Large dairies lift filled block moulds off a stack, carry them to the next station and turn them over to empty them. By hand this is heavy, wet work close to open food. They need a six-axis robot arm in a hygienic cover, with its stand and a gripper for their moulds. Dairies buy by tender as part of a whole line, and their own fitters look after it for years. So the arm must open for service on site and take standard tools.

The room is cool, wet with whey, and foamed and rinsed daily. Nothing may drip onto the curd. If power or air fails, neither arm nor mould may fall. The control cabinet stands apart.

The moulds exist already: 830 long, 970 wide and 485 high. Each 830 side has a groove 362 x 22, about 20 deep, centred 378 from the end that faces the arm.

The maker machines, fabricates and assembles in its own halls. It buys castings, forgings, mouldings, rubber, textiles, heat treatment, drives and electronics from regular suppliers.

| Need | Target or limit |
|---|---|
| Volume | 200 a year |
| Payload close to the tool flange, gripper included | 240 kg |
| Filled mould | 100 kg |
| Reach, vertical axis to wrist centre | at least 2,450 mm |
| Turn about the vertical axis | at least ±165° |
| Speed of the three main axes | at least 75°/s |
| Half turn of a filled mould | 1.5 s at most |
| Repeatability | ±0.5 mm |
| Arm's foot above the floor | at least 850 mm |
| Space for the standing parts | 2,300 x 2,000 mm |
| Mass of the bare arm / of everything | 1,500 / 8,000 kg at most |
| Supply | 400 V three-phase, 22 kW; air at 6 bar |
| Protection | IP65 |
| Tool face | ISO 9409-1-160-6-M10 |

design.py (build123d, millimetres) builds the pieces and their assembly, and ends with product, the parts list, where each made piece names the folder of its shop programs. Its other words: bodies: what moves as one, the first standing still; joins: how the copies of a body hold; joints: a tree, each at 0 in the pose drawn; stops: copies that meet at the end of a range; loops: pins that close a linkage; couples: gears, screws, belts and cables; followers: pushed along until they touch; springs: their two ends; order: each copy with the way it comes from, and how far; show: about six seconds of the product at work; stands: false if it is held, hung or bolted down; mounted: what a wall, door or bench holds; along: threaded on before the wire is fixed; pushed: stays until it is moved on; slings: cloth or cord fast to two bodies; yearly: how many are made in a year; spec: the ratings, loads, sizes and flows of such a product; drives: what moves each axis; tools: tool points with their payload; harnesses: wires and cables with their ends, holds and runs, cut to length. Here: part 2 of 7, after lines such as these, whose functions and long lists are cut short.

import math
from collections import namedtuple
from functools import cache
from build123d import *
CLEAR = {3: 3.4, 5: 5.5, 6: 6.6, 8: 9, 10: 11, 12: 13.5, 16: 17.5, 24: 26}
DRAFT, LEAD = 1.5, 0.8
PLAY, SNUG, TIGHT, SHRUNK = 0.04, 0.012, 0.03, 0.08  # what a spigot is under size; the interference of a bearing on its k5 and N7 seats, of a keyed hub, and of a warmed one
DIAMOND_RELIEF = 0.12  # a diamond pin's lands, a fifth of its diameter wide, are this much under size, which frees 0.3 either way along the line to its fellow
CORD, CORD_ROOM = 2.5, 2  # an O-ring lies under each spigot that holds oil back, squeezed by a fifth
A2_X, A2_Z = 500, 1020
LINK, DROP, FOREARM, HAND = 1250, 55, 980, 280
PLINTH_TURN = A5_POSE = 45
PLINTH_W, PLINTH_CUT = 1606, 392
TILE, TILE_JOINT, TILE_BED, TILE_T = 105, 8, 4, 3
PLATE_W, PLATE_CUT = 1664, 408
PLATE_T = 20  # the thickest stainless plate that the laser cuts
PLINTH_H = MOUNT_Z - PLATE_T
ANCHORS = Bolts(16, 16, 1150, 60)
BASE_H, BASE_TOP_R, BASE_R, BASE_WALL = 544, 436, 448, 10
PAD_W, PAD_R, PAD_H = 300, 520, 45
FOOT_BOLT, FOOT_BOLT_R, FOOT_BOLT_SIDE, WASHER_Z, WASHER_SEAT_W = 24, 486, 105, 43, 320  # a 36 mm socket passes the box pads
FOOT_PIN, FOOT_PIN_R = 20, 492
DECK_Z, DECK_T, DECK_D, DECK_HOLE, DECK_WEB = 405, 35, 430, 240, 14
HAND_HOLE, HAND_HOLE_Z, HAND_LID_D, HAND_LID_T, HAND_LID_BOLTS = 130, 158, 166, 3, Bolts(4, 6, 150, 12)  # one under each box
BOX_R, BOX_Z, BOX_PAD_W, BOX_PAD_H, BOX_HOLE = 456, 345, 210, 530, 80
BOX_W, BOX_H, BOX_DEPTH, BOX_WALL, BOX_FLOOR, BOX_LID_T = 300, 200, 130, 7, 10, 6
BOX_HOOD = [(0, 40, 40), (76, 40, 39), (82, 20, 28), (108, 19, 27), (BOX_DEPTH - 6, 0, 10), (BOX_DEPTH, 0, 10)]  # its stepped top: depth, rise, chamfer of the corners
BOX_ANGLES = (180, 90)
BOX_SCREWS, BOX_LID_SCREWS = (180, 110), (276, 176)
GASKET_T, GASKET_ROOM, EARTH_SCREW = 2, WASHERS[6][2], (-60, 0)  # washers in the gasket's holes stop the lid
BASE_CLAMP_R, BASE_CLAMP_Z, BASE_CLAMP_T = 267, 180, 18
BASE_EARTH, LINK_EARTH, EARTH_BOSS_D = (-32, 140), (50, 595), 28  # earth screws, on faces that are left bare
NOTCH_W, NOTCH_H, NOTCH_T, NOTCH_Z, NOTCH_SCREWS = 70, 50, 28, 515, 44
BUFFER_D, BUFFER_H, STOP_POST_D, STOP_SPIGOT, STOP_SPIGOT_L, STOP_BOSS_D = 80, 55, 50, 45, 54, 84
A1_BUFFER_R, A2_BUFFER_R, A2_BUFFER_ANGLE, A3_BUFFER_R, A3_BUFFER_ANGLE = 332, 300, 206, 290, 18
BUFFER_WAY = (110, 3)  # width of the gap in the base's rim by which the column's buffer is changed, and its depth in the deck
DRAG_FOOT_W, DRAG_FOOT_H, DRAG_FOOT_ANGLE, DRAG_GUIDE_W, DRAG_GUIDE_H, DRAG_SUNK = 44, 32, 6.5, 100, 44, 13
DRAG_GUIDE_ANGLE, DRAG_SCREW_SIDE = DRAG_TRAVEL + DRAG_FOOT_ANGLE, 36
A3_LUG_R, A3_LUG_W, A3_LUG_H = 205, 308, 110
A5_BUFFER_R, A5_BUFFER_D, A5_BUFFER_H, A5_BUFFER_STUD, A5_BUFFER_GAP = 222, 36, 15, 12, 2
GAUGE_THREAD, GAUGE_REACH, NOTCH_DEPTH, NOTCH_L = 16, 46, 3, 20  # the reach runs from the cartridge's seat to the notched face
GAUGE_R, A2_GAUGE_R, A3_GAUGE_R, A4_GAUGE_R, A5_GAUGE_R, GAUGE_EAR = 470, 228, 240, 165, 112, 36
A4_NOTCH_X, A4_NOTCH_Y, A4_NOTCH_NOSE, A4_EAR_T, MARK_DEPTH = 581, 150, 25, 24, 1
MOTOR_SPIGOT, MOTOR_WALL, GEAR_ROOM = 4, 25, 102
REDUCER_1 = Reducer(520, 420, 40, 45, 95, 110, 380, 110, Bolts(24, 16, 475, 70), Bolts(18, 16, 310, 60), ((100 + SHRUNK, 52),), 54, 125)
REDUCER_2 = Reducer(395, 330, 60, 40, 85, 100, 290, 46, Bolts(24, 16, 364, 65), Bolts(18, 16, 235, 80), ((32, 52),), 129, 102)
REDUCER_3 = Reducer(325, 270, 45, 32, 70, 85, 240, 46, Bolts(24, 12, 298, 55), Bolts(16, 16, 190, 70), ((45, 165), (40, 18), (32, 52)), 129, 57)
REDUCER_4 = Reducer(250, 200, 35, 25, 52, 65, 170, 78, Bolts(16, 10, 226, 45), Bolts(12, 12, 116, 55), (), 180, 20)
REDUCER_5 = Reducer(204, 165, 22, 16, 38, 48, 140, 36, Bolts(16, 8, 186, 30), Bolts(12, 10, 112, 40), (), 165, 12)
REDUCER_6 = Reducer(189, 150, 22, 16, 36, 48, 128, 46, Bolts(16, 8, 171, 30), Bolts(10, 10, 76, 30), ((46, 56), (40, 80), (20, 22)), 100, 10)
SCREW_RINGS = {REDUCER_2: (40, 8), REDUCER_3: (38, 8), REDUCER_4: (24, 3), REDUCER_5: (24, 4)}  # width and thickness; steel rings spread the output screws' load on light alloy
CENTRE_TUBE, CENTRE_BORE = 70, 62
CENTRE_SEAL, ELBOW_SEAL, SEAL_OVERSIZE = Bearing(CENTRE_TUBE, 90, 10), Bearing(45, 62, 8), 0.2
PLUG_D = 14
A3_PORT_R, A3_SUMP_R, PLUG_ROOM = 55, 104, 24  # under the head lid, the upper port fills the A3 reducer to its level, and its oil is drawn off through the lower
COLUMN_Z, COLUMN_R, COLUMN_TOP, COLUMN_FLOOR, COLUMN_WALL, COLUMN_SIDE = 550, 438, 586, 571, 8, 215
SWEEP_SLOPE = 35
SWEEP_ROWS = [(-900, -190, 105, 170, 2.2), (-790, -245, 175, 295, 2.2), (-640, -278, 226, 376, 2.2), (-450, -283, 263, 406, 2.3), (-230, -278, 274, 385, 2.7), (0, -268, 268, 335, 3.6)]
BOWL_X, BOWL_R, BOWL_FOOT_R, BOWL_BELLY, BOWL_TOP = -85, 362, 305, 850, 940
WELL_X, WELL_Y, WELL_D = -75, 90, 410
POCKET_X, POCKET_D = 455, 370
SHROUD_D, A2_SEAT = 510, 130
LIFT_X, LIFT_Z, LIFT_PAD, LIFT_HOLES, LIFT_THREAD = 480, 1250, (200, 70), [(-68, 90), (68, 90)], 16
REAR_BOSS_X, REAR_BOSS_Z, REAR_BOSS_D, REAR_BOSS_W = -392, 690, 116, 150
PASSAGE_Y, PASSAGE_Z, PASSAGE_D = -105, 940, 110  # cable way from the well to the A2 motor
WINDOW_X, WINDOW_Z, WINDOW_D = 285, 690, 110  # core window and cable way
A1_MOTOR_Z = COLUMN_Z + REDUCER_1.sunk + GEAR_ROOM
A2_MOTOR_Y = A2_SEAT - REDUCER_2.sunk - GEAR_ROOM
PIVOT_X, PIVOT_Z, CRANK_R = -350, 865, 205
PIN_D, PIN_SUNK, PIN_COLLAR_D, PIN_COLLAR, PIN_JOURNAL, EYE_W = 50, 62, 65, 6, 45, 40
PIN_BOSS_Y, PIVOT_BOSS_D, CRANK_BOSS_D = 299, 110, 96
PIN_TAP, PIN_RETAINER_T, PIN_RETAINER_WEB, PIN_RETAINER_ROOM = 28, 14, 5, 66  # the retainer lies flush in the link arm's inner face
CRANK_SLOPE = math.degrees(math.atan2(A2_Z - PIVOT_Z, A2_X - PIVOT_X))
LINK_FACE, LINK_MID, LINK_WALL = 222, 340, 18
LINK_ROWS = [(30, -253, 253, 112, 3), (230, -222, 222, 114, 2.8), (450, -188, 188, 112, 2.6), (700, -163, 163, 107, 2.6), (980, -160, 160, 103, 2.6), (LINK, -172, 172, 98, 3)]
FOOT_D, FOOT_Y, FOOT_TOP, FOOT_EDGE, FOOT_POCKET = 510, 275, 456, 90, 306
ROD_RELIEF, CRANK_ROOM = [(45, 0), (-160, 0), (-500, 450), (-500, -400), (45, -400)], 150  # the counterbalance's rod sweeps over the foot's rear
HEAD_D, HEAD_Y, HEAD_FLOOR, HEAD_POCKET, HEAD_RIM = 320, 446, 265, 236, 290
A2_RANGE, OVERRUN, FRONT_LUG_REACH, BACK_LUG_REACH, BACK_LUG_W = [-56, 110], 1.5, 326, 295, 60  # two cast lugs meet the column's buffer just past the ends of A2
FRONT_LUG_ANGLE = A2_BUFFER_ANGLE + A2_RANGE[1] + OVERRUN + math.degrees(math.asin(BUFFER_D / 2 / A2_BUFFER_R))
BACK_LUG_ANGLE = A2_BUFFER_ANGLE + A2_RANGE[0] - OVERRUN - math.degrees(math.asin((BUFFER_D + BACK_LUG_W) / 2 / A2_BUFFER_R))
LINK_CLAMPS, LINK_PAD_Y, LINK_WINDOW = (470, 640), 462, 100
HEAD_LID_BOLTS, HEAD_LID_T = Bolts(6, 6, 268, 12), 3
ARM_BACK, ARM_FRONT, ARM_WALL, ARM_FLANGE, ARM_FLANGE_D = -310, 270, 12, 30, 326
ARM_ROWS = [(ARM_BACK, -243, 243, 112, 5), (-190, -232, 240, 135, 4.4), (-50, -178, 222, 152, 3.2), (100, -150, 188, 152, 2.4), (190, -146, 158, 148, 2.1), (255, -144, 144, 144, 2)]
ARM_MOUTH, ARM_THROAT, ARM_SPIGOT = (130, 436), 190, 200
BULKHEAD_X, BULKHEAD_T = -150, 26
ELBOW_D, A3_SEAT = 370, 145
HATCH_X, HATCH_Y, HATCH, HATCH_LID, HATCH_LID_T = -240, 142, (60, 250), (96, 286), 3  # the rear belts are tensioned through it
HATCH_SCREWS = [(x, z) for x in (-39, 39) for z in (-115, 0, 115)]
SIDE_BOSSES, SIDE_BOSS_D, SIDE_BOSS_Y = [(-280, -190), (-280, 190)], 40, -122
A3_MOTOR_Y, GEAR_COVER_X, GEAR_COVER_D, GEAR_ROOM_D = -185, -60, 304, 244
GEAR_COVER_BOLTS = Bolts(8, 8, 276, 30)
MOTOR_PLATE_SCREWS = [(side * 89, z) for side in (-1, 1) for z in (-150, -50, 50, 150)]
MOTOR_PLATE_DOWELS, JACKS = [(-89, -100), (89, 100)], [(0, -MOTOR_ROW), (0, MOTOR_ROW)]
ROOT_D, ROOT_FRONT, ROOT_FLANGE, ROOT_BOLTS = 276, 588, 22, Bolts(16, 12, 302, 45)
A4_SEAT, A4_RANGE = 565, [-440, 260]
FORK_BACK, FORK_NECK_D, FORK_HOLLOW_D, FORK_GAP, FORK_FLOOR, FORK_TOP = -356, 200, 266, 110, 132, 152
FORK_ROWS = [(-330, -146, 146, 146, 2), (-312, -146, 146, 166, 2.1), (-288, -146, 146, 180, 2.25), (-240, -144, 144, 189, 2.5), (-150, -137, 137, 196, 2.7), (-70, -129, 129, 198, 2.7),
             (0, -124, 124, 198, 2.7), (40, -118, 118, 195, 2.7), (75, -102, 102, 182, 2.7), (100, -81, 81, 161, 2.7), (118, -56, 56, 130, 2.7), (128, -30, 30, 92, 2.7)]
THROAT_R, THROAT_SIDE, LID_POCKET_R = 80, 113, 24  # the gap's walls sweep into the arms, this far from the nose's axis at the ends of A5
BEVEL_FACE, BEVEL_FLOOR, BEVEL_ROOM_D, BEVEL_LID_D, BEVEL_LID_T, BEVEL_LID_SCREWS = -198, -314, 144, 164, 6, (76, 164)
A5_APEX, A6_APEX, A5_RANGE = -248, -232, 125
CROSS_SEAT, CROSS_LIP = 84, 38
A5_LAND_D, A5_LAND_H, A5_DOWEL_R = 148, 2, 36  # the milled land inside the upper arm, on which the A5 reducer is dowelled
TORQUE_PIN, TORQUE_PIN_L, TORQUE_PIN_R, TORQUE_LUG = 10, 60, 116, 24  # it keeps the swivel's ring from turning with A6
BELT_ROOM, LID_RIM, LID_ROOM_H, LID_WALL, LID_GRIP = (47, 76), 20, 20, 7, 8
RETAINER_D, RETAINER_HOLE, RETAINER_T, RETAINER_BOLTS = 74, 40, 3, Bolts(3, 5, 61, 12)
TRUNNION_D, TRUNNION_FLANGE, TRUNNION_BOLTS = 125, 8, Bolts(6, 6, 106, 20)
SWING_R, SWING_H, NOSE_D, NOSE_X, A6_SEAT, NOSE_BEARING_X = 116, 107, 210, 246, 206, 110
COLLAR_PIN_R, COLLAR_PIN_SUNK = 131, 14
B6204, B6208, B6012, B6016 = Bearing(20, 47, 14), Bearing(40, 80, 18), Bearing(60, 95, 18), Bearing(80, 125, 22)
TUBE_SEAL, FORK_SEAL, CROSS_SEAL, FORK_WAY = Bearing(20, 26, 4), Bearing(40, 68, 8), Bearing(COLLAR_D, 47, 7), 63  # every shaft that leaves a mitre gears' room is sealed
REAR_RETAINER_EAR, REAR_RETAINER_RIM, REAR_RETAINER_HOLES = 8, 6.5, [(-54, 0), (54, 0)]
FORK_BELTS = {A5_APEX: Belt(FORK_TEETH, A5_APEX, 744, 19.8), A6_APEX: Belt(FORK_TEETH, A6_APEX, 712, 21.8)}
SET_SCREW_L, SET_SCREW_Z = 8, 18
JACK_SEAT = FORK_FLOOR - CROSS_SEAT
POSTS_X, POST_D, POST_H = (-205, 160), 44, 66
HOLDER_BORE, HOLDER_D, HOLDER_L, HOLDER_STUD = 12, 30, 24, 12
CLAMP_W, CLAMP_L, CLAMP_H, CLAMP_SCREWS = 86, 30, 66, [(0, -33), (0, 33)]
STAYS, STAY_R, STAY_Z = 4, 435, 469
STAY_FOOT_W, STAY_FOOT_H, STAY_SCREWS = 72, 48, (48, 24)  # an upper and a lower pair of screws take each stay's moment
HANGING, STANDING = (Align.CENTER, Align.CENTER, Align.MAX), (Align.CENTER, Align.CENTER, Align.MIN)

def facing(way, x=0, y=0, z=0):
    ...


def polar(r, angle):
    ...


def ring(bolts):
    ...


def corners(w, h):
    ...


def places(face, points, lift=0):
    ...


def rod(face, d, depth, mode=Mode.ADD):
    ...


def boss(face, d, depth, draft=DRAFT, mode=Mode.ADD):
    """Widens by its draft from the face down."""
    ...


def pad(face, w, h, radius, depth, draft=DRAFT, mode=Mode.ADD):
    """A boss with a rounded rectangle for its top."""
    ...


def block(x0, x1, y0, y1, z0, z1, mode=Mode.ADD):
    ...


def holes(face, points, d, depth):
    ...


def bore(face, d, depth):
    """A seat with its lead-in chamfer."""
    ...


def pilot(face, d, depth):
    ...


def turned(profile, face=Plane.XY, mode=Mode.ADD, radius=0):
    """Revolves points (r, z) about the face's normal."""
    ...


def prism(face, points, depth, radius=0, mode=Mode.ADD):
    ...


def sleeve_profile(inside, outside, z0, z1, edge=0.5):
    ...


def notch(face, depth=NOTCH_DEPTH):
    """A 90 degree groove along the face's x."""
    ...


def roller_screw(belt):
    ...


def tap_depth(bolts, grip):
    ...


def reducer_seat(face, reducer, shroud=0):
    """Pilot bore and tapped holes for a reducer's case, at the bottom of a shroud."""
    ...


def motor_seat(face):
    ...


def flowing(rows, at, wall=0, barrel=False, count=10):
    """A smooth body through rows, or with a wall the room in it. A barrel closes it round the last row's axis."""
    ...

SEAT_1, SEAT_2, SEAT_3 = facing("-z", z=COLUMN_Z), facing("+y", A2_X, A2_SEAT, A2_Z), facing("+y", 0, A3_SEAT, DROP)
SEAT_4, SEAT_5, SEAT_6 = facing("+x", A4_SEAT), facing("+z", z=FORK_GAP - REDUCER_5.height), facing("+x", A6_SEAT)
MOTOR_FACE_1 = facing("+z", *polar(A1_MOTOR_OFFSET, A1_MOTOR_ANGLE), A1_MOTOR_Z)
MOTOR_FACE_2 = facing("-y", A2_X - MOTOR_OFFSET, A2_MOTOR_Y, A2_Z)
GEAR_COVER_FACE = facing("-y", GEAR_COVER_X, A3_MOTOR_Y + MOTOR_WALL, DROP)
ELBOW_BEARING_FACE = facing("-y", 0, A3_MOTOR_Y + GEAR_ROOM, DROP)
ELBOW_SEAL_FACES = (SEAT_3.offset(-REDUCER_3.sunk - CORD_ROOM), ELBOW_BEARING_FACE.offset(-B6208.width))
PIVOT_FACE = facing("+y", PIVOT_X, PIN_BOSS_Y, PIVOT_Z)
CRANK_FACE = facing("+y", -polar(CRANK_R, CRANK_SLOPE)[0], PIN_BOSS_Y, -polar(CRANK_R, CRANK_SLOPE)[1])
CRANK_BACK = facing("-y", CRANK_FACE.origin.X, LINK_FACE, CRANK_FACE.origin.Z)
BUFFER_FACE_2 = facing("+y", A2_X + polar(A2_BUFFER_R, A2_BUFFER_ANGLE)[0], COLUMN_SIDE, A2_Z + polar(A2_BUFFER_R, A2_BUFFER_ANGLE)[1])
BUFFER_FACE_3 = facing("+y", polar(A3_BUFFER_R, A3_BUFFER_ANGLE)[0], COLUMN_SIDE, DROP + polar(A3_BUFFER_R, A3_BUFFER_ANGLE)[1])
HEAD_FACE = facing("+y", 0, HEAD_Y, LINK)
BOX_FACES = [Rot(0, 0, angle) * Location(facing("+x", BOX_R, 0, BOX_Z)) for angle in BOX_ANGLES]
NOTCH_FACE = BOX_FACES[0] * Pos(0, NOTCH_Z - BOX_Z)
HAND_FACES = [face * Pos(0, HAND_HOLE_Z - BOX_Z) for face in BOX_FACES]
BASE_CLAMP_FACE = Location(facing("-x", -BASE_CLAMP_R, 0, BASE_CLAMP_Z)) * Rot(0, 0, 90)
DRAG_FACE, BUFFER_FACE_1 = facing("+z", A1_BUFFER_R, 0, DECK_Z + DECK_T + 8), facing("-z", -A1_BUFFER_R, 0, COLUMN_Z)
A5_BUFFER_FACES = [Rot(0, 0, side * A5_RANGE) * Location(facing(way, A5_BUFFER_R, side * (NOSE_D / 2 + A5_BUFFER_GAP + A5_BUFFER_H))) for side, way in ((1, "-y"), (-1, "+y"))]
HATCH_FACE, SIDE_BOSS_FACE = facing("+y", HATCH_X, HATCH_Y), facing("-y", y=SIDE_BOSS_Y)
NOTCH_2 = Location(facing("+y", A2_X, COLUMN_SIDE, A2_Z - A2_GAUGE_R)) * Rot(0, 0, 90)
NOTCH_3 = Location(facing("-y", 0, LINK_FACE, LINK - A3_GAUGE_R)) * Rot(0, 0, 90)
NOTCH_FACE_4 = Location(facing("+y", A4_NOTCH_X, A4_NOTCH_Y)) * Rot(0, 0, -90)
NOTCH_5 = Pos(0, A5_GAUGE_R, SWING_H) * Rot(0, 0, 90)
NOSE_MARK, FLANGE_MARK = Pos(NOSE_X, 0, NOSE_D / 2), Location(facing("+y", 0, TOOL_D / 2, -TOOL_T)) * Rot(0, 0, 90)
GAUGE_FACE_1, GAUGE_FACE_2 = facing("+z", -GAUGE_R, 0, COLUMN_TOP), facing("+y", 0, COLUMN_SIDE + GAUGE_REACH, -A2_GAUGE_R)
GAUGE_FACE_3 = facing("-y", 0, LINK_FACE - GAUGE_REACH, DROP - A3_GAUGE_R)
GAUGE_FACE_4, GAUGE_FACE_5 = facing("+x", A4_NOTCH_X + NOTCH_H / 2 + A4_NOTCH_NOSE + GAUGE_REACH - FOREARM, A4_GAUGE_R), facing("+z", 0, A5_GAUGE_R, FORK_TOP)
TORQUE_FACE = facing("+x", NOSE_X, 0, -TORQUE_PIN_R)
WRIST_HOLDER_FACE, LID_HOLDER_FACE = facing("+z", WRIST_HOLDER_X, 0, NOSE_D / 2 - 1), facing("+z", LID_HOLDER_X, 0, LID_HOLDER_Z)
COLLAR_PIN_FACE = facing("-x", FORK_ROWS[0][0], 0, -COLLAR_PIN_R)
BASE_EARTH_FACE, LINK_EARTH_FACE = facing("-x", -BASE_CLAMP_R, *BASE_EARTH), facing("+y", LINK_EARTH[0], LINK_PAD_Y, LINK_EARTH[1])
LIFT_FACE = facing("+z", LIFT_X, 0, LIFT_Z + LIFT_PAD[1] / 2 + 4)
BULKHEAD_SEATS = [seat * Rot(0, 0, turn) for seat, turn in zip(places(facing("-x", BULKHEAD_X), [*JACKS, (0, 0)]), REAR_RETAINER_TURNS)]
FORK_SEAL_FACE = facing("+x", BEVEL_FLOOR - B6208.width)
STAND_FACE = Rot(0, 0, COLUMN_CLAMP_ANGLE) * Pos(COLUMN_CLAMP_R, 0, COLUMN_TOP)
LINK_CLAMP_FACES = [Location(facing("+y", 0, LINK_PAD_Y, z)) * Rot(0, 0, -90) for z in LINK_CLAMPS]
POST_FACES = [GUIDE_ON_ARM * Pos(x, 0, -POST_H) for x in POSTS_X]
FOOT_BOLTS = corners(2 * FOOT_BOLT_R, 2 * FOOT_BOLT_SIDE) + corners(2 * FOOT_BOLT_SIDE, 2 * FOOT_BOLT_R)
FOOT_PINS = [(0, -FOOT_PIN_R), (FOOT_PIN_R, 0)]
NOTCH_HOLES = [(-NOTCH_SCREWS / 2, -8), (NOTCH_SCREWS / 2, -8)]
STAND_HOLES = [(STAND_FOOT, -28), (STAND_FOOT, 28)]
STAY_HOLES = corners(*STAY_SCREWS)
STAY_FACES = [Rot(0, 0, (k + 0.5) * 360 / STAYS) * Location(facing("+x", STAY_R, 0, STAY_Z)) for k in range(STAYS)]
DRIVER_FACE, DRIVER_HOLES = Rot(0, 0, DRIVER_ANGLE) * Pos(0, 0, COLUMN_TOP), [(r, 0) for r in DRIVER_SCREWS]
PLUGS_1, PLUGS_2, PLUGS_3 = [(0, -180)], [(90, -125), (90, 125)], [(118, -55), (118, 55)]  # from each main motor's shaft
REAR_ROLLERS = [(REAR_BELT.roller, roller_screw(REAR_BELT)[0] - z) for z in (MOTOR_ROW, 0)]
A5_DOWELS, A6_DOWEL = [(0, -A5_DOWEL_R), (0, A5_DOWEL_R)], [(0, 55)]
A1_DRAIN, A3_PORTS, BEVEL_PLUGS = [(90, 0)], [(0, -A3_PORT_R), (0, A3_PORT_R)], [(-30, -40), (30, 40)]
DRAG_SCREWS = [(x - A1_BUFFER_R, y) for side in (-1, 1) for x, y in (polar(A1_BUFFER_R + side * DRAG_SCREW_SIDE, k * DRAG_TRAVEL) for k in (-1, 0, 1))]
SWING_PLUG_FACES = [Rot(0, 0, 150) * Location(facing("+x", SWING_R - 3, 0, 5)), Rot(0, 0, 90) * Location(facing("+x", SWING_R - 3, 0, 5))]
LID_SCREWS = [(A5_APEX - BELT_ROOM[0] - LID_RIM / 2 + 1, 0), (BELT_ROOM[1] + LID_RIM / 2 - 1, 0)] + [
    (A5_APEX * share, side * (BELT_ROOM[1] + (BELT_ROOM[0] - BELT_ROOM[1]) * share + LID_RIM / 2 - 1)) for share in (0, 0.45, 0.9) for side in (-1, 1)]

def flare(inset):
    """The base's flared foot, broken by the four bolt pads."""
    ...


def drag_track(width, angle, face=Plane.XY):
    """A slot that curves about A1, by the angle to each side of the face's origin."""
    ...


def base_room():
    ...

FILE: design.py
@cache
def base_outside():
    with BuildPart() as part:
        Cone(BASE_R, BASE_TOP_R, BASE_H, align=STANDING)
        pad(facing("+z", z=PAD_H), PAD_W, 2 * PAD_R, 24, PAD_H)
        pad(facing("+z", z=PAD_H), 2 * PAD_R, PAD_W, 24, PAD_H)
        add(flare(0))
        for angle in BOX_ANGLES:
            pad(Rot(0, 0, angle) * Pos(BOX_R - 22, 0, BOX_PAD_H), 50, BOX_PAD_W - 10, 2, BOX_PAD_H - PAD_H, 1.1)
        turned([(DECK_D / 2, DECK_Z + DECK_T), (BASE_TOP_R - BASE_WALL - 3, DECK_Z + DECK_T), (BASE_TOP_R - BASE_WALL, BASE_H), (0, BASE_H),
                (0, DECK_Z + DECK_T + 8), (DECK_D / 2 - 8, DECK_Z + DECK_T + 8)], mode=Mode.SUBTRACT)
        for face in STAY_FACES:
            pad(face * Location(facing("+y", 0, STAY_FOOT_H / 2, -14)), 90, 20, 6, STAY_Z + STAY_FOOT_H / 2 + 2 - DECK_Z - DECK_T)
        loft([drag_track(DRAG_GUIDE_W + grow, DRAG_GUIDE_ANGLE, DRAG_FACE.offset(z)) for z, grow in ((0, 0), (-10, 1))], ruled=True)
    return part.part


def make_base():
    with BuildPart() as part:
        add(base_outside())
        add(base_room(), mode=Mode.SUBTRACT)
        pilot(facing("+z", z=DECK_Z + DECK_T + 8), REDUCER_1.carrier, 8)
        holes(facing("-z", z=DECK_Z), ring(REDUCER_1.output_bolts), CLEAR[16], DECK_T)
        holes(facing("-z"), FOOT_BOLTS, CLEAR[FOOT_BOLT], PAD_H)
        for angle in range(0, 360, 90):  # one cut makes the washers' seat and the box's face
            pad(Rot(0, 0, angle) * Location(facing("+x", BOX_R + 70, 0, WASHER_Z + 300)), WASHER_SEAT_W, 600, 31.5, 70, 0, Mode.SUBTRACT)
        holes(facing("+z", z=PAD_H), FOOT_PINS, FOOT_PIN, PAD_H)
        holes(BASE_CLAMP_FACE, CLAMP_SCREWS, 6, BASE_CLAMP_T)
        rod(BASE_EARTH_FACE, 8, BASE_CLAMP_T, Mode.SUBTRACT)
        holes(DRAG_FACE, DRAG_SCREWS, 12, DECK_WEB + 8)
        pad(facing("+z", 0, -A1_BUFFER_R - 45, BASE_H + 2), BUFFER_WAY[0], 190, 20, BASE_H + 2 - DECK_Z - DECK_T + BUFFER_WAY[1], 0, Mode.SUBTRACT)
        for face in BOX_FACES:
            rod(face, BOX_HOLE, 40, Mode.SUBTRACT)
            holes(face, corners(*BOX_SCREWS), 8, 22)
        for face in HAND_FACES:
            rod(face, HAND_HOLE, 40, Mode.SUBTRACT)
            holes(face, ring(HAND_LID_BOLTS), 6, 14)
        holes(NOTCH_FACE, NOTCH_HOLES, 8, 20)
        for face in STAY_FACES:
            pad(face * Pos(0, 52 - STAY_FOOT_H / 2, 10), 160, 104, 5, 10, 0, Mode.SUBTRACT)
            holes(face, STAY_HOLES, 8, 17)
    return part.part


def box_outline(z, rise, corner, inset=0):
    grow = (BOX_DEPTH - z) * math.tan(math.radians(DRAFT)) - inset
    with BuildSketch(Plane.XY.offset(z)) as outline:
        with Locations((0, rise / 2)):
            Rectangle(BOX_W + 2 * grow, BOX_H + rise + 2 * grow)
        chamfer(outline.vertices().group_by(Axis.Y)[-1], corner)
        fillet(outline.vertices().group_by(Axis.Y)[0], 14 + grow)
    return outline.sketch


def box_outside():
    with BuildPart() as part:
        loft([box_outline(*row) for row in BOX_HOOD], ruled=True)
    return part.part


def box_room():
    top = facing("+z", z=BOX_DEPTH)
    with BuildPart() as part:
        rows = [(max(z - BOX_WALL, BOX_FLOOR), rise, corner) for z, rise, corner in BOX_HOOD[:-1]]
        loft([box_outline(*row, BOX_WALL) for row in (*rows, BOX_HOOD[-1])], ruled=True)
        for place in places(top, corners(*BOX_LID_SCREWS)):
            boss(place, 28, BOX_DEPTH, mode=Mode.SUBTRACT)
        boss(facing("-z"), BOX_HOLE, BOX_FLOOR, 3)
    return part.part


def make_box():
    with BuildPart() as part:
        add(box_outside())
        add(box_room(), mode=Mode.SUBTRACT)
        holes(facing("-z"), corners(*BOX_SCREWS), CLEAR[8], BOX_FLOOR)
        holes(facing("-z"), [EARTH_SCREW], 8, BOX_FLOOR)
        holes(facing("+z", z=BOX_DEPTH), corners(*BOX_LID_SCREWS), 6, 18)
    return part.part


def bowl(inset):
    """The column's round back, in which the A1 motor stands."""
    r, top = BOWL_R - inset, BOWL_TOP - inset
    with BuildPart() as part:
        with BuildSketch(Plane.XZ.shift_origin((BOWL_X, 0, 0))) as half:
            Polygon((0, COLUMN_Z), (BOWL_FOOT_R - inset, COLUMN_Z), (r + 10, top - 22), (0, top), align=None)
            fillet(half.vertices().sort_by(Axis.X)[-1], BOWL_TOP - BOWL_BELLY - 25 - inset)
        revolve(axis=Axis((BOWL_X, 0, 0), (0, 0, 1)))
    return part.part


SWEEP = Plane((A2_X, 0, A2_Z), (polar(1, SWEEP_SLOPE)[0], 0, polar(1, SWEEP_SLOPE)[1]), (0, -1, 0))
WELL, POCKET = facing("-z", WELL_X, WELL_Y, A1_MOTOR_Z), facing("+y", POCKET_X, A2_MOTOR_Y, A2_Z)


@cache
def column_outside():
    with BuildPart() as part:
        add(flowing(SWEEP_ROWS, SWEEP, barrel=True))
        add(bowl(0))
        block(-600, 900, -600, COLUMN_SIDE, COLUMN_TOP - 10, 1400, Mode.INTERSECT)
        turned([(0, COLUMN_Z), (266, COLUMN_Z), (272, COLUMN_Z + 12), (COLUMN_R - 16, COLUMN_Z + 12), (COLUMN_R - 12, COLUMN_Z), (COLUMN_R, COLUMN_Z),
                (COLUMN_R, COLUMN_TOP - 6), (COLUMN_R - 6, COLUMN_TOP), (0, COLUMN_TOP)])
        boss(SEAT_2.offset(COLUMN_SIDE - A2_SEAT), SHROUD_D, COLUMN_SIDE)
        pad(facing("+y", LIFT_X, COLUMN_SIDE, LIFT_Z), *LIFT_PAD, 16, COLUMN_SIDE)  # lifting pad on the shoulder
        for way, side in (("+y", 1), ("-y", -1)):
            boss(facing(way, REAR_BOSS_X, side * REAR_BOSS_W / 2, REAR_BOSS_Z), REAR_BOSS_D, REAR_BOSS_W / 2)
        boss(PIVOT_FACE, PIVOT_BOSS_D, PIN_BOSS_Y)
        boss(BUFFER_FACE_1, STOP_BOSS_D, 14)
        pad(facing("+z", -GAUGE_R + 20, 0, COLUMN_TOP), 90, 70, 22, COLUMN_TOP - COLUMN_Z)
        boss(POCKET, POCKET_D, 450, 2.5, Mode.SUBTRACT)
    return part.part


@cache
def column_rooms():
    """The shell's hollow with the motor well, the A1 gear room and the A2 gear room."""
    wall = COLUMN_WALL
    with BuildPart() as shell:
        add(flowing(SWEEP_ROWS[1:], SWEEP, wall + 1, barrel=True))
        add(bowl(wall))
        block(-600, 900, -600, COLUMN_SIDE - wall - 2, COLUMN_FLOOR, 1400, Mode.INTERSECT)
        turned([(0, COLUMN_Z), (268, COLUMN_Z), (262, 598), (222, 606), (216, A1_MOTOR_Z - 12), (0, A1_MOTOR_Z - 12)], mode=Mode.SUBTRACT)
        rod(WELL.offset(MOTOR_WALL), WELL_D + 2 * wall + 4, 700, Mode.SUBTRACT)
        turned([(0, 100), (290, 100), (290, 60), (220, 60), (215, -14), (205, -42), (180, -48), (166, -150), (0, -150)], SEAT_2, Mode.SUBTRACT)
        boss(POCKET.offset(MOTOR_WALL), POCKET_D + 2 * wall, 480, 2.5, Mode.SUBTRACT)
        rod(PIVOT_FACE, PIVOT_BOSS_D - 10, 110, Mode.SUBTRACT)
        for face in (BUFFER_FACE_1, BUFFER_FACE_2):
            rod(face, STOP_BOSS_D - 4, STOP_SPIGOT_L + 10, Mode.SUBTRACT)
        holes(LIFT_FACE, LIFT_HOLES, 2 * LIFT_THREAD, 44)
        rod(facing("+y", REAR_BOSS_X, REAR_BOSS_W / 2 - wall, REAR_BOSS_Z), REAR_BOSS_D - 2 * wall, REAR_BOSS_W - 2 * wall)
        rod(WELL, WELL_D, 520)
        rod(facing("+x", POCKET_X - 110, PASSAGE_Y, PASSAGE_Z), PASSAGE_D, POCKET_X - 110 - WELL_X)
        rod(facing("+y", WINDOW_X, COLUMN_SIDE + 30, WINDOW_Z), WINDOW_D, 70)
    with BuildPart() as first:
        rod(SEAT_1, REDUCER_1.spigot - 8, A1_MOTOR_Z - MOTOR_WALL - COLUMN_Z)
    with BuildPart() as second:
        rod(SEAT_2.offset(COLUMN_SIDE - A2_SEAT), 310, COLUMN_SIDE - A2_MOTOR_Y - MOTOR_WALL)
        rod(SEAT_2.offset(COLUMN_SIDE - A2_SEAT), REDUCER_2.d - 5, COLUMN_SIDE - A2_SEAT - 3)
    return shell.part, first.part, second.part


def make_column():
    with BuildPart() as part:
        add(column_outside())
        add(column_rooms(), mode=Mode.SUBTRACT)
        reducer_seat(SEAT_1, REDUCER_1)
        reducer_seat(SEAT_2, REDUCER_2, COLUMN_SIDE - A2_SEAT)
        bore(facing("+z", z=A1_MOTOR_Z), CENTRE_TUBE + 4, MOTOR_WALL)
        bore(facing("-z", z=A1_MOTOR_Z - MOTOR_WALL), CENTRE_SEAL.d, CENTRE_SEAL.width)
        for face, plugs in ((MOTOR_FACE_1, PLUGS_1), (MOTOR_FACE_2, PLUGS_2)):
            motor_seat(face)
            holes(face, plugs, PLUG_D, MOTOR_WALL)
        bore(PIVOT_FACE, PIN_D, PIN_SUNK + 2)
        for face in (BUFFER_FACE_1, BUFFER_FACE_2):
            bore(face, STOP_SPIGOT, STOP_SPIGOT_L + 2)
        notch(NOTCH_2)
        rod(GAUGE_FACE_1, GAUGE_THREAD, COLUMN_TOP - COLUMN_Z, Mode.SUBTRACT)
        holes(DRIVER_FACE, DRIVER_HOLES, 8, 24)
        holes(STAND_FACE, STAND_HOLES, 8, 24)
        holes(LIFT_FACE, LIFT_HOLES, LIFT_THREAD, 30)
    return part.part


SHANK = Plane((0, LINK_MID, 0), (0, 0, 1), (0, 1, 0))


def link_foot(inset):
    """A drum about A2 with a domed back, into which the shank runs."""
    r, top, edge = FOOT_D / 2 - inset, FOOT_TOP - inset, FOOT_EDGE - inset
    belly = r + (LINK_MID - LINK_FACE) * math.tan(math.radians(DRAFT))
    with BuildPart() as part:
        with BuildSketch() as half:
            Polygon((0, LINK_FACE + inset), (r, LINK_FACE + inset), (belly, LINK_MID), (r, top), (0, top), align=None)
            fillet(half.vertices().group_by(Axis.Y)[-1].sort_by(Axis.X)[-1], edge)
        revolve(axis=Axis.Y)
    return part.part


def foot_relief(wall):
    """The pocket for the reducer's screws, open to the rear for the counterbalance; or this with the wall round it."""
    floor = facing("-y", y=FOOT_Y - wall)
    with BuildPart() as part:
        with BuildSketch(floor) as plan:
            Polygon(*ROD_RELIEF, align=None)
            if wall:
                offset(amount=wall)
            Circle(FOOT_POCKET / 2 + wall)
            with Locations(polar(-CRANK_R, CRANK_SLOPE)):
                Circle(CRANK_ROOM / 2 + wall)
        extrude(plan.sketch, 240, dir=(0, 1, 0))
    return part.part


@cache
def link_outside():
    with BuildPart() as part:
        add(flowing(LINK_ROWS, SHANK, barrel=True))
        add(link_foot(0))
        with BuildSketch(facing("-y", y=LINK_FACE)) as lug:
            Polygon(polar(200, FRONT_LUG_ANGLE), polar(FRONT_LUG_REACH, FRONT_LUG_ANGLE), polar(FOOT_D / 2 - 6, -4), align=None)
            fillet(lug.vertices(), 8)
        extrude(lug.sketch, FOOT_Y - LINK_FACE, dir=(0, 1, 0), taper=-DRAFT)
        pad(Rot(0, -BACK_LUG_ANGLE, 0) * Location(facing("-y", BACK_LUG_REACH - 60, LINK_FACE)), 120, BACK_LUG_W, 12, FOOT_Y - LINK_FACE)
        boss(facing("-y", 0, LINK_FACE, LINK), HEAD_D, LINK_MID - LINK_FACE)
        boss(HEAD_FACE, HEAD_RIM, HEAD_Y - LINK_MID)
        pad(facing("-y", 0, LINK_FACE, LINK - A3_LUG_R), A3_LUG_W, A3_LUG_H, 16, LINK_MID - LINK_FACE)  # its ends meet the forearm's buffer just past the ends of A3
        boss(CRANK_FACE, CRANK_BOSS_D, PIN_BOSS_Y - FOOT_Y + 2)
        for face in LINK_CLAMP_FACES:
            pad(face, CLAMP_L + 6, CLAMP_W + 6, 10, 24, 10)
        boss(LINK_EARTH_FACE, EARTH_BOSS_D, 24, 10)
    return part.part


@cache
def link_room():
    with BuildPart() as part:
        add(flowing(LINK_ROWS, SHANK, LINK_WALL))
        add(link_foot(LINK_WALL))
        add(foot_relief(LINK_WALL), mode=Mode.SUBTRACT)
        rod(facing("-y", y=LINK_FACE), FOOT_D - 20, FOOT_Y - LINK_FACE - 8, Mode.SUBTRACT)
        rod(HEAD_FACE, HEAD_RIM - 4, 250, Mode.SUBTRACT)
        rod(Pos(0, LINK_MID + 10, LINK) * Rot(0, 0, 90), LINK_WINDOW, LINK - 100)
        add(foot_relief(0))
        boss(CRANK_FACE, CRANK_BOSS_D, PIN_BOSS_Y - FOOT_Y + 2, mode=Mode.SUBTRACT)
        boss(facing("-y", 0, HEAD_FLOOR, LINK), HEAD_POCKET, 240)
    return part.part


def make_link_arm():
    with BuildPart() as part:
        add(link_outside())
        add(link_room(), mode=Mode.SUBTRACT)
        for z, reducer in ((0, REDUCER_2), (LINK, REDUCER_3)):
            face = facing("-y", 0, LINK_FACE, z)
            pilot(face, reducer.carrier, 8)
            holes(face, ring(reducer.output_bolts), CLEAR[16], FOOT_Y - LINK_FACE)
        bore(CRANK_FACE, PIN_D, PIN_SUNK + 2)
        rod(CRANK_BACK, PIN_RETAINER_ROOM, PIN_RETAINER_T, Mode.SUBTRACT)
        rod(facing("+y", 0, FOOT_Y, -A2_GAUGE_R), GAUGE_EAR, FOOT_Y - GAUGE_FACE_2.origin.Y, Mode.SUBTRACT)
        rod(GAUGE_FACE_2, GAUGE_THREAD, GAUGE_REACH, Mode.SUBTRACT)
        notch(NOTCH_3)
        holes(facing("-y", 0, LINK_FACE, LINK), A3_PORTS, PLUG_ROOM, HEAD_FLOOR - LINK_FACE)
        rod(LINK_EARTH_FACE, 8, 16, Mode.SUBTRACT)
        holes(HEAD_FACE, ring(HEAD_LID_BOLTS), 6, 16)
        for face in LINK_CLAMP_FACES:
            holes(face, CLAMP_SCREWS, 6, 20)
    return part.part

@cache
def forearm_outside():
    with BuildPart() as part:
        add(flowing(ARM_ROWS, Plane.XZ))
        turned([(0, 0), (ARM_FLANGE_D / 2, 0), (ARM_FLANGE_D / 2, -ARM_FLANGE), (130, -ARM_FLANGE - 50), (0, -ARM_FLANGE - 50)], facing("+x", ARM_FRONT))
        boss(SEAT_3.offset(COLUMN_SIDE - A3_SEAT), ELBOW_D, COLUMN_SIDE, 1)
        boss(GEAR_COVER_FACE, GEAR_COVER_D, -A3_MOTOR_Y - MOTOR_WALL)
        rod(BUFFER_FACE_3, STOP_BOSS_D, STOP_SPIGOT_L + 12)  # boss for the stop post, its foot and its web
        pad(facing("+y", ARM_FRONT - 24, COLUMN_SIDE - 4, 132), 44, 70, 8, COLUMN_SIDE - 4, 0)
        pad(facing("+y", ARM_FRONT - 80, COLUMN_SIDE - 2, 137), 100, 36, 8, COLUMN_SIDE - 2)
        pad(facing("+y", 0, COLUMN_SIDE, DROP - A3_GAUGE_R + 30), GAUGE_EAR, GAUGE_EAR + 60, 16, COLUMN_SIDE - GAUGE_FACE_3.origin.Y, 0)
        pad(HATCH_FACE, *HATCH_LID, 24, 60)
        for place in places(SIDE_BOSS_FACE, SIDE_BOSSES):
            boss(place, SIDE_BOSS_D, 50, 6)
        for face in POST_FACES:
            boss(face, POST_D + 8, 70, 6)
    return part.part


@cache
def forearm_rooms():
    """The way of the shafts and belts, and the A3 gear room."""
    with BuildPart() as way:
        add(flowing(ARM_ROWS, Plane.XZ, ARM_WALL))
        block(ARM_BACK + 28, ARM_FRONT - 40, -200, 200, -300, 300, Mode.INTERSECT)
        block(BULKHEAD_X, BULKHEAD_X + BULKHEAD_T, -200, 200, -300, 300, Mode.SUBTRACT)
        rod(SEAT_3.offset(50), ELBOW_D - 40, 110, Mode.SUBTRACT)
        rod(GEAR_COVER_FACE, GEAR_COVER_D - 6, 30, Mode.SUBTRACT)
        rod(GEAR_COVER_FACE, GEAR_ROOM_D + 20, GEAR_ROOM, Mode.SUBTRACT)
        rod(POST_FACES[0], POST_D, 40, Mode.SUBTRACT)
        rod(ELBOW_BEARING_FACE, B6208.d + 4, B6208.width + ELBOW_SEAL.width + 5, Mode.SUBTRACT)
        holes(facing("-x", BULKHEAD_X), JACKS, RETAINER_D - 2, JACK_SEAT + 12)
        holes(SIDE_BOSS_FACE, SIDE_BOSSES, SIDE_BOSS_D - 10, 36)
        pad(HATCH_FACE, *HATCH, 20, 60, 0)
        with BuildSketch(facing("+x", ARM_BACK)):
            SlotOverall(ARM_MOUTH[1], ARM_MOUTH[0], rotation=90)
        extrude(amount=40)
        rod(facing("+x", ARM_FRONT), ARM_THROAT, 50)
        rod(facing("+x", BULKHEAD_X + 40), 84, 60)
    with BuildPart() as gears:
        rod(GEAR_COVER_FACE, GEAR_ROOM_D - 6, GEAR_ROOM - MOTOR_WALL)
        rod(ELBOW_BEARING_FACE.offset(GEAR_ROOM - MOTOR_WALL), 124, GEAR_ROOM - MOTOR_WALL)
    return way.part, gears.part


def make_forearm_housing():
    with BuildPart() as part:
        add(forearm_outside())
        add(forearm_rooms(), mode=Mode.SUBTRACT)
        reducer_seat(SEAT_3, REDUCER_3, COLUMN_SIDE - A3_SEAT)
        rod(SEAT_3, ELBOW_SEAL.bore + 5, A3_SEAT - ELBOW_BEARING_FACE.origin.Y, Mode.SUBTRACT)
        pilot(GEAR_COVER_FACE, GEAR_ROOM_D + 6, 5 + CORD_ROOM)
        holes(GEAR_COVER_FACE, ring(GEAR_COVER_BOLTS), 8, 22)
        bore(ELBOW_BEARING_FACE, B6208.d, B6208.width)
        for face in ELBOW_SEAL_FACES:
            bore(face, ELBOW_SEAL.d, ELBOW_SEAL.width + 1)
        bore(facing("-x", BULKHEAD_X), B6012.d, B6012.width)
        for place in places(facing("-x", BULKHEAD_X), JACKS):
            bore(place, B6204.d, JACK_SEAT)
            rod(place, CROSS_LIP, JACK_SEAT + 3, Mode.SUBTRACT)
        for place in BULKHEAD_SEATS:
            holes(place, REAR_RETAINER_HOLES, 6, 18)
        holes(facing("-x", BULKHEAD_X), REAR_ROLLERS, 10, BULKHEAD_T)
        holes(facing("-x", ARM_BACK), MOTOR_PLATE_DOWELS, 10, 16)
        holes(HATCH_FACE, HATCH_SCREWS, 6, 14)
        holes(SIDE_BOSS_FACE, SIDE_BOSSES, 12, 26)
        holes(facing("-x", ARM_BACK), MOTOR_PLATE_SCREWS, 10, 24)
        pilot(facing("+x", ARM_FRONT), ARM_SPIGOT, 8)
        holes(facing("+x", ARM_FRONT), ring(ROOT_BOLTS), 12, tap_depth(ROOT_BOLTS, ROOT_FLANGE))
        bore(BUFFER_FACE_3, STOP_SPIGOT, STOP_SPIGOT_L + 2)
        rod(GAUGE_FACE_3, GAUGE_THREAD, GAUGE_REACH, Mode.SUBTRACT)
        for face in POST_FACES:
            rod(face, 16, 30, Mode.SUBTRACT)
    return part.part


@cache
def root_outside():
    with BuildPart() as part:
        r, flange = ROOT_D / 2, ARM_FRONT + ROOT_FLANGE
        turned([(0, ARM_FRONT), (ARM_FLANGE_D / 2, ARM_FRONT), (ARM_FLANGE_D / 2, flange), (r - 2, flange), (r, A4_SEAT - 50), (r + 3, A4_SEAT - 40),
                (r + 3, ROOT_FRONT), (0, ROOT_FRONT)], facing("+x"))
        pad(facing("+y", A4_NOTCH_X - 11, A4_NOTCH_Y), 32, NOTCH_W, 4, 24, 0)
    return part.part


@cache
def root_room():
    with BuildPart() as part:
        throat, r = ARM_THROAT / 2 - 6, ROOT_D / 2 - ARM_WALL - 1
        turned([(0, ARM_FRONT - 20), (throat, ARM_FRONT - 20), (throat, ARM_FRONT + 16), (r, ARM_FRONT + 34), (r, A4_SEAT - 62), (throat, A4_SEAT - 42),
                (throat, ROOT_FRONT + 20), (0, ROOT_FRONT + 20)], facing("+x"), radius=6)
    return part.part


def make_wrist_root():
    with BuildPart() as part:
        add(root_outside())
        rod(facing("+x", ARM_FRONT), ARM_SPIGOT - PLAY, 6)
        add(root_room(), mode=Mode.SUBTRACT)
        reducer_seat(SEAT_4, REDUCER_4, ROOT_FRONT - A4_SEAT)
        holes(facing("-x", ARM_FRONT), ring(ROOT_BOLTS), CLEAR[12], ROOT_FLANGE)
        holes(NOTCH_FACE_4, NOTCH_HOLES, 8, 18)
    return part.part


def belt_outline(face, grow):
    """Runs round both pulleys of a fork arm."""
    small, large = (r + grow for r in BELT_ROOM)
    angle = 90 + math.degrees(math.asin((small - large) / A5_APEX))
    (ax, ay), (bx, by) = polar(small, angle), polar(large, angle)
    with BuildSketch(face) as outline:
        with BuildLine():
            ThreePointArc((A5_APEX + ax, ay), (A5_APEX - small, 0), (A5_APEX + ax, -ay))
            Line((A5_APEX + ax, -ay), (bx, -by))
            ThreePointArc((bx, -by), (large, 0), (bx, by))
            Line((bx, by), (A5_APEX + ax, ay))
        make_face()
    return outline.sketch


@cache
def fork_skin(wall=0):
    """One body for the fork and its two belt lids, which are its crowns."""
    return flowing(FORK_ROWS[1:-2] if wall else FORK_ROWS, Plane.XY, wall, count=24)


@cache
def fork_outside():
    with BuildPart() as part:
        add(fork_skin())
        block(-400, 200, -200, 200, -FORK_TOP, FORK_TOP, Mode.INTERSECT)
        rod(facing("-x", FORK_BACK), FORK_NECK_D, 40)
        pad(Location(GAUGE_FACE_4) * Pos(-30, 0), GAUGE_EAR + 60, GAUGE_EAR, 16, A4_EAR_T, 0)
        boss(GAUGE_FACE_5, GAUGE_EAR - 4, FORK_TOP - FORK_GAP + 10, 3)
    return part.part


def fork_gap(wall=0):
    """What the nose sweeps through A5's range, and the pocket of the bevel lid; or this with the wall behind it."""
    height = 2 * FORK_GAP + A5_LAND_H + 2 * wall
    with BuildPart() as part:
        for angle, start, width, radius in ((0, -60, 600, THROAT_R), (0, BEVEL_FACE - wall, BEVEL_LID_D + 10, LID_POCKET_R),
                                            *((side * A5_RANGE, 0, 2 * THROAT_SIDE, THROAT_R) for side in (-1, 1))):
            with BuildSketch(Plane(Rot(0, 0, angle) * Location(facing("+x", start, 0, A5_LAND_H / 2)))):
                RectangleRounded(width + 2 * wall, height, radius + wall)
            extrude(amount=460)
    return part.part


@cache
def fork_room():
    """The C-shaped gap between the arms, and the bevel room behind it."""
    with BuildPart() as part:
        rod(facing("-x", BEVEL_FLOOR + 8), FORK_HOLLOW_D, 100)
        block(-400, 0, -200, 200, -FORK_GAP, FORK_GAP, Mode.INTERSECT)
        add(fork_gap(20), mode=Mode.SUBTRACT)
        for face in (facing("+z", A5_APEX, 0, FORK_FLOOR), facing("-z", A6_APEX, 0, -FORK_FLOOR)):
            rod(face, RETAINER_D - 2, 62, Mode.SUBTRACT)
        add(fork_gap())
        rod(facing("-z", z=FORK_GAP), A5_LAND_D, A5_LAND_H, Mode.SUBTRACT)
        rod(facing("+x", BEVEL_FACE), BEVEL_ROOM_D + 2, BEVEL_FACE - BEVEL_FLOOR - 3)
        for face in A5_BUFFER_FACES:
            rod(face * Pos(0, 0, A5_BUFFER_H), A5_BUFFER_D + 6, A5_BUFFER_H)
    return part.part


def make_fork():
    top, bottom = facing("+z", z=FORK_FLOOR), facing("-z", z=-FORK_FLOOR)
    with BuildPart() as part:
        add(fork_outside())
        add(fork_room(), mode=Mode.SUBTRACT)
        pilot(facing("-x", FORK_BACK), REDUCER_4.carrier, 6)
        bore(facing("+x", BEVEL_FACE), BEVEL_ROOM_D, BEVEL_FACE - BEVEL_FLOOR)
        bore(facing("+x", BEVEL_FLOOR), B6208.d, B6208.width)
        bore(FORK_SEAL_FACE, FORK_SEAL.d, FORK_SEAL.width + 1)
        rod(facing("-x", FORK_BACK), FORK_WAY, 40, Mode.SUBTRACT)
        rod(COLLAR_PIN_FACE, TORQUE_PIN, COLLAR_PIN_SUNK, Mode.SUBTRACT)
        holes(facing("-x", FORK_BACK), ring(REDUCER_4.output_bolts), CLEAR[12], BEVEL_FLOOR - FORK_BACK)
        holes(facing("+x", BEVEL_FACE), corners(*BEVEL_LID_SCREWS), 6, 16)
        for face, apex in ((top, A5_APEX), (bottom, A6_APEX)):
            extrude(belt_outline(face, 0), FORK_TOP - FORK_FLOOR, dir=face.z_dir, mode=Mode.SUBTRACT)
            holes(face.offset(FORK_TOP - FORK_FLOOR), LID_SCREWS, 6, 18)
            shaft = Location(face) * Pos(apex, 0)
            bore(shaft, B6204.d, FORK_FLOOR - CROSS_SEAT)
            rod(shaft, CROSS_LIP, FORK_FLOOR - 66, Mode.SUBTRACT)
            holes(shaft, ring(RETAINER_BOLTS), 5, 14)
            holes(face, [roller_screw(FORK_BELTS[apex])], 10, FORK_FLOOR - FORK_GAP)
        rod(top, 32, FORK_FLOOR - FORK_GAP, Mode.SUBTRACT)
        holes(top, ring(REDUCER_5.output_bolts), CLEAR[10], FORK_FLOOR - FORK_GAP)
        holes(top, A5_DOWELS, 8, FORK_FLOOR - FORK_GAP)
        rod(top, ring_size(REDUCER_5)[1] + 2, SCREW_RINGS[REDUCER_5][1], Mode.SUBTRACT)
        for face in (GAUGE_FACE_4, GAUGE_FACE_5):
            rod(face, GAUGE_THREAD, GAUGE_REACH, Mode.SUBTRACT)
        for face in A5_BUFFER_FACES:
            rod(face, 8, A5_BUFFER_STUD + 5, Mode.SUBTRACT)
        bore(bottom, TRUNNION_D + 1, TRUNNION_FLANGE)
        bore(bottom.offset(-TRUNNION_FLANGE), B6016.bore, 20)
        holes(bottom, ring(TRUNNION_BOLTS), 6, FORK_FLOOR - FORK_GAP)
    return part.part


@cache
def belt_lid_outside():
    with BuildPart() as part:
        with Locations((0, 0, -FORK_TOP)):
            add(fork_skin())
        block(-400, 200, -200, 200, 0, 100, Mode.INTERSECT)
    return part.part


@cache
def belt_lid_room():
    with BuildPart() as crown:
        with Locations((0, 0, -FORK_TOP)):
            add(fork_skin(LID_WALL))
        extrude(belt_outline(Plane.XY, -12), 100, mode=Mode.INTERSECT)
        rod(LID_HOLDER_FACE.offset(10), 24, 30, Mode.SUBTRACT)
    with BuildPart() as part:
        extrude(belt_outline(Plane.XY, 0), LID_ROOM_H, taper=5)
        fillet(part.edges().group_by(Axis.Z)[-1], 4)
        add(crown.part)
    return part.part


def make_belt_lid():
    with BuildPart() as part:
        add(belt_lid_outside())
        add(belt_lid_room(), mode=Mode.SUBTRACT)
        holes(facing("-z"), LID_SCREWS, CLEAR[6], LID_GRIP)
        holes(facing("-z", z=LID_GRIP), LID_SCREWS, 11, 40)
        rod(LID_HOLDER_FACE.offset(10), 20, 10, Mode.SUBTRACT)
        rod(LID_HOLDER_FACE, 8, HOLDER_STUD + 2, Mode.SUBTRACT)
    return part.part


@cache
def swing_outside():
    with BuildPart() as part:
        with BuildSketch(Plane.XZ):
            with BuildLine():
                Polyline((SWING_R, -20), (SWING_R, SWING_H), (0, SWING_H), (0, -SWING_H), (80, -SWING_H))
                TangentArc((SWING_R, -20), (80, -SWING_H), tangent=(0, -1))
            make_face()
        revolve(axis=Axis.Z)
        turned([(0, 0), (NOSE_D / 2 - 7, 0), (NOSE_D / 2 - 4, 150), (NOSE_D / 2, 165), (NOSE_D / 2, NOSE_X), (0, NOSE_X)], facing("+x"))
        pad(Location(TORQUE_FACE) * Pos(0, 10), TORQUE_LUG, TORQUE_LUG + 20, 11, 18, 0)
    return part.part


@cache
def swing_room():
    with BuildPart() as part:
        turned([(0, -130), (54, -130), (54, -76), (82, -70), (100, -25), (100, 26), (74, 30), (74, 130), (0, 130)], radius=5)
        turned([(0, 60), (30, 60), (30, NOSE_BEARING_X + B6208.width), (84, NOSE_BEARING_X + B6208.width), (84, 168), (68, 176), (68, NOSE_X + 20), (0, NOSE_X + 20)], facing("+x"))
    return part.part


def make_swing_housing():
    with BuildPart() as part:
        add(swing_outside())
        add(swing_room(), mode=Mode.SUBTRACT)
        reducer_seat(SEAT_5, REDUCER_5, SWING_H - SEAT_5.origin.Z)
        reducer_seat(SEAT_6, REDUCER_6, NOSE_X - A6_SEAT)
        bore(facing("-z", z=-SWING_H), B6016.d, B6016.width)
        bore(facing("+x", NOSE_BEARING_X + B6208.width), B6208.d, B6208.width)
        rod(facing("+x", NOSE_BEARING_X), 68, 45, Mode.SUBTRACT)
        rod(TORQUE_FACE, TORQUE_PIN, 14, Mode.SUBTRACT)
        rod(WRIST_HOLDER_FACE.offset(2), 18, 2, Mode.SUBTRACT)
        rod(WRIST_HOLDER_FACE, 8, HOLDER_STUD + 4, Mode.SUBTRACT)
        for face in SWING_PLUG_FACES:
            rod(face * Pos(0, 0, 4), 22, 4, Mode.SUBTRACT)
            rod(face, PLUG_D, 20, Mode.SUBTRACT)
        notch(NOTCH_5)
        notch(NOSE_MARK, MARK_DEPTH)
    return part.part


# Plinth

def make_plinth():
    with BuildPart() as part:
        with BuildSketch() as plan:
            Rectangle(PLINTH_W, PLINTH_W)
            chamfer(plan.vertices(), PLINTH_CUT)
        extrude(amount=PLINTH_H)
        top = Pos(0, 0, PLINTH_H) * Rot(0, 0, -PLINTH_TURN)  # cast-in sockets
        holes(top, ring(ANCHORS), ANCHORS.d, 60)
        holes(top, FOOT_BOLTS, FOOT_BOLT, 80)
    return part.part


def make_tile_panel(width):
    step, radius = TILE * math.sqrt(3) / 2, (TILE - TILE_JOINT) / math.sqrt(3)
    with BuildPart() as part:
        block(-width / 2, width / 2, 0, PLINTH_H - 2, 0, TILE_BED)
        with BuildSketch(Plane.XY.offset(TILE_BED)):
            with Locations([(i * step, (j + i % 2 / 2) * TILE) for i in range(-5, 6) for j in range(10)]):
                RegularPolygon(radius, 6)
            with Locations((0, PLINTH_H / 2)):
                Rectangle(width - 2, PLINTH_H - 8, mode=Mode.INTERSECT)
        extrude(amount=TILE_T)
    return part.part


def make_plinth_plate():
    with BuildPart() as part:
        with BuildSketch() as plan:
            Rectangle(PLATE_W, PLATE_W)
            chamfer(plan.vertices(), PLATE_CUT)
        extrude(amount=PLATE_T)
        top = Pos(0, 0, PLATE_T) * Rot(0, 0, -PLINTH_TURN)
        holes(top, ring(ANCHORS), CLEAR[ANCHORS.d], PLATE_T)
        holes(top, FOOT_BOLTS, CLEAR[FOOT_BOLT], PLATE_T)
        holes(top, FOOT_PINS, FOOT_PIN, PLATE_T)
    return part.part


# Standard parts

def hexagon(face, flats, depth, mode=Mode.ADD):
    prism(face, [polar(flats / math.sqrt(3), 60 * k) for k in range(6)], depth, mode=mode)


@cache
def make_cap_screw(d, length):
    """ISO 4762."""
    head, key = {3: (5.5, 2.5), 5: (8.5, 4), 6: (10, 5), 8: (13, 6), 10: (16, 8), 12: (18, 10), 16: (24, 14)}[d]
    with BuildPart() as part:
        turned([(0, -length), (d / 2 - 0.5, -length), (d / 2, 0.5 - length), (d / 2, 0), (head / 2, 0), (head / 2, 0.9 * d), (0.44 * head, d), (0, d)])
        hexagon(facing("+z", z=d), key, 0.55 * d, Mode.SUBTRACT)
    return part.part


def make_hex_bolt(d, length):
    """ISO 4017."""
    with BuildPart() as part:
        turned(sleeve_profile(0, d, -length, 1))
        hexagon(facing("-z"), 1.5 * d, 0.625 * d)
    return part.part


@cache
def make_ring(inside, outside, length, edge=0.3):
    """Washers, dowels, seals and bushes."""
    with BuildPart() as part:
        turned(sleeve_profile(inside, outside, 0, length, edge))
    return part.part


def make_diamond_pin(d, length, shank):
    """Above its shank it bears only on two lands, across x, and so leaves the distance to its round fellow free."""
    with BuildPart() as part:
        turned(sleeve_profile(0, d, 0, shank, d / 10))
        turned(sleeve_profile(0, d - DIAMOND_RELIEF, shank / 2, length, d / 10))
        for side in (-1, 1):
            prism(facing("+z", z=length), [(side * x * d, side * y * d) for x, y in ((0.1, -0.5), (0.6, -0.5), (0.6, 0.5), (0.1, 0.5), (0.38, 0))], length - shank, mode=Mode.SUBTRACT)
    return part.part


@cache
def make_shaft_seal(seal):
    """DIN 3760 A; its open side, toward the grease, lies on z = 0."""
    lip, rim, w = seal.bore / 2, (seal.d + SEAL_OVERSIZE) / 2, seal.width
    wall = (rim - lip) / 3
    with BuildPart() as part:
        turned([(rim, 0), (rim, w), (rim - wall, w), (lip + 0.5, w - 1), (lip, w / 2), (lip, 1), (lip + wall, 1), (lip + wall, w / 2), (rim - wall, w / 2), (rim - wall, 0)])
    return part.part


def make_nut(d):
    """ISO 4032."""
    flats, height = {6: (10, 5.2), 8: (13, 6.8)}[d]
    with BuildPart() as part:
        hexagon(facing("-z"), flats, height)
        rod(facing("-z"), d, height, Mode.SUBTRACT)
    return part.part


def make_set_screw():
    """ISO 4026 M6."""
    with BuildPart() as part:
        turned(sleeve_profile(0, 6, -SET_SCREW_L, 0, 0.3))
        hexagon(Plane.XY, 3, 3, Mode.SUBTRACT)
    return part.part


@cache
def make_o_ring(spigot):
    with BuildPart() as part:
        Torus((spigot - CORD) / 2, CORD / 2)
    return part.part


def race(bearing):
    return round(bearing.bore + 0.32 * (bearing.d - bearing.bore), 1)


def make_inner_ring(bearing):
    return make_ring(bearing.bore - SNUG, race(bearing), bearing.width)


def make_outer_ring(bearing):
    return make_ring(race(bearing) + 0.1, bearing.d + SNUG, bearing.width)
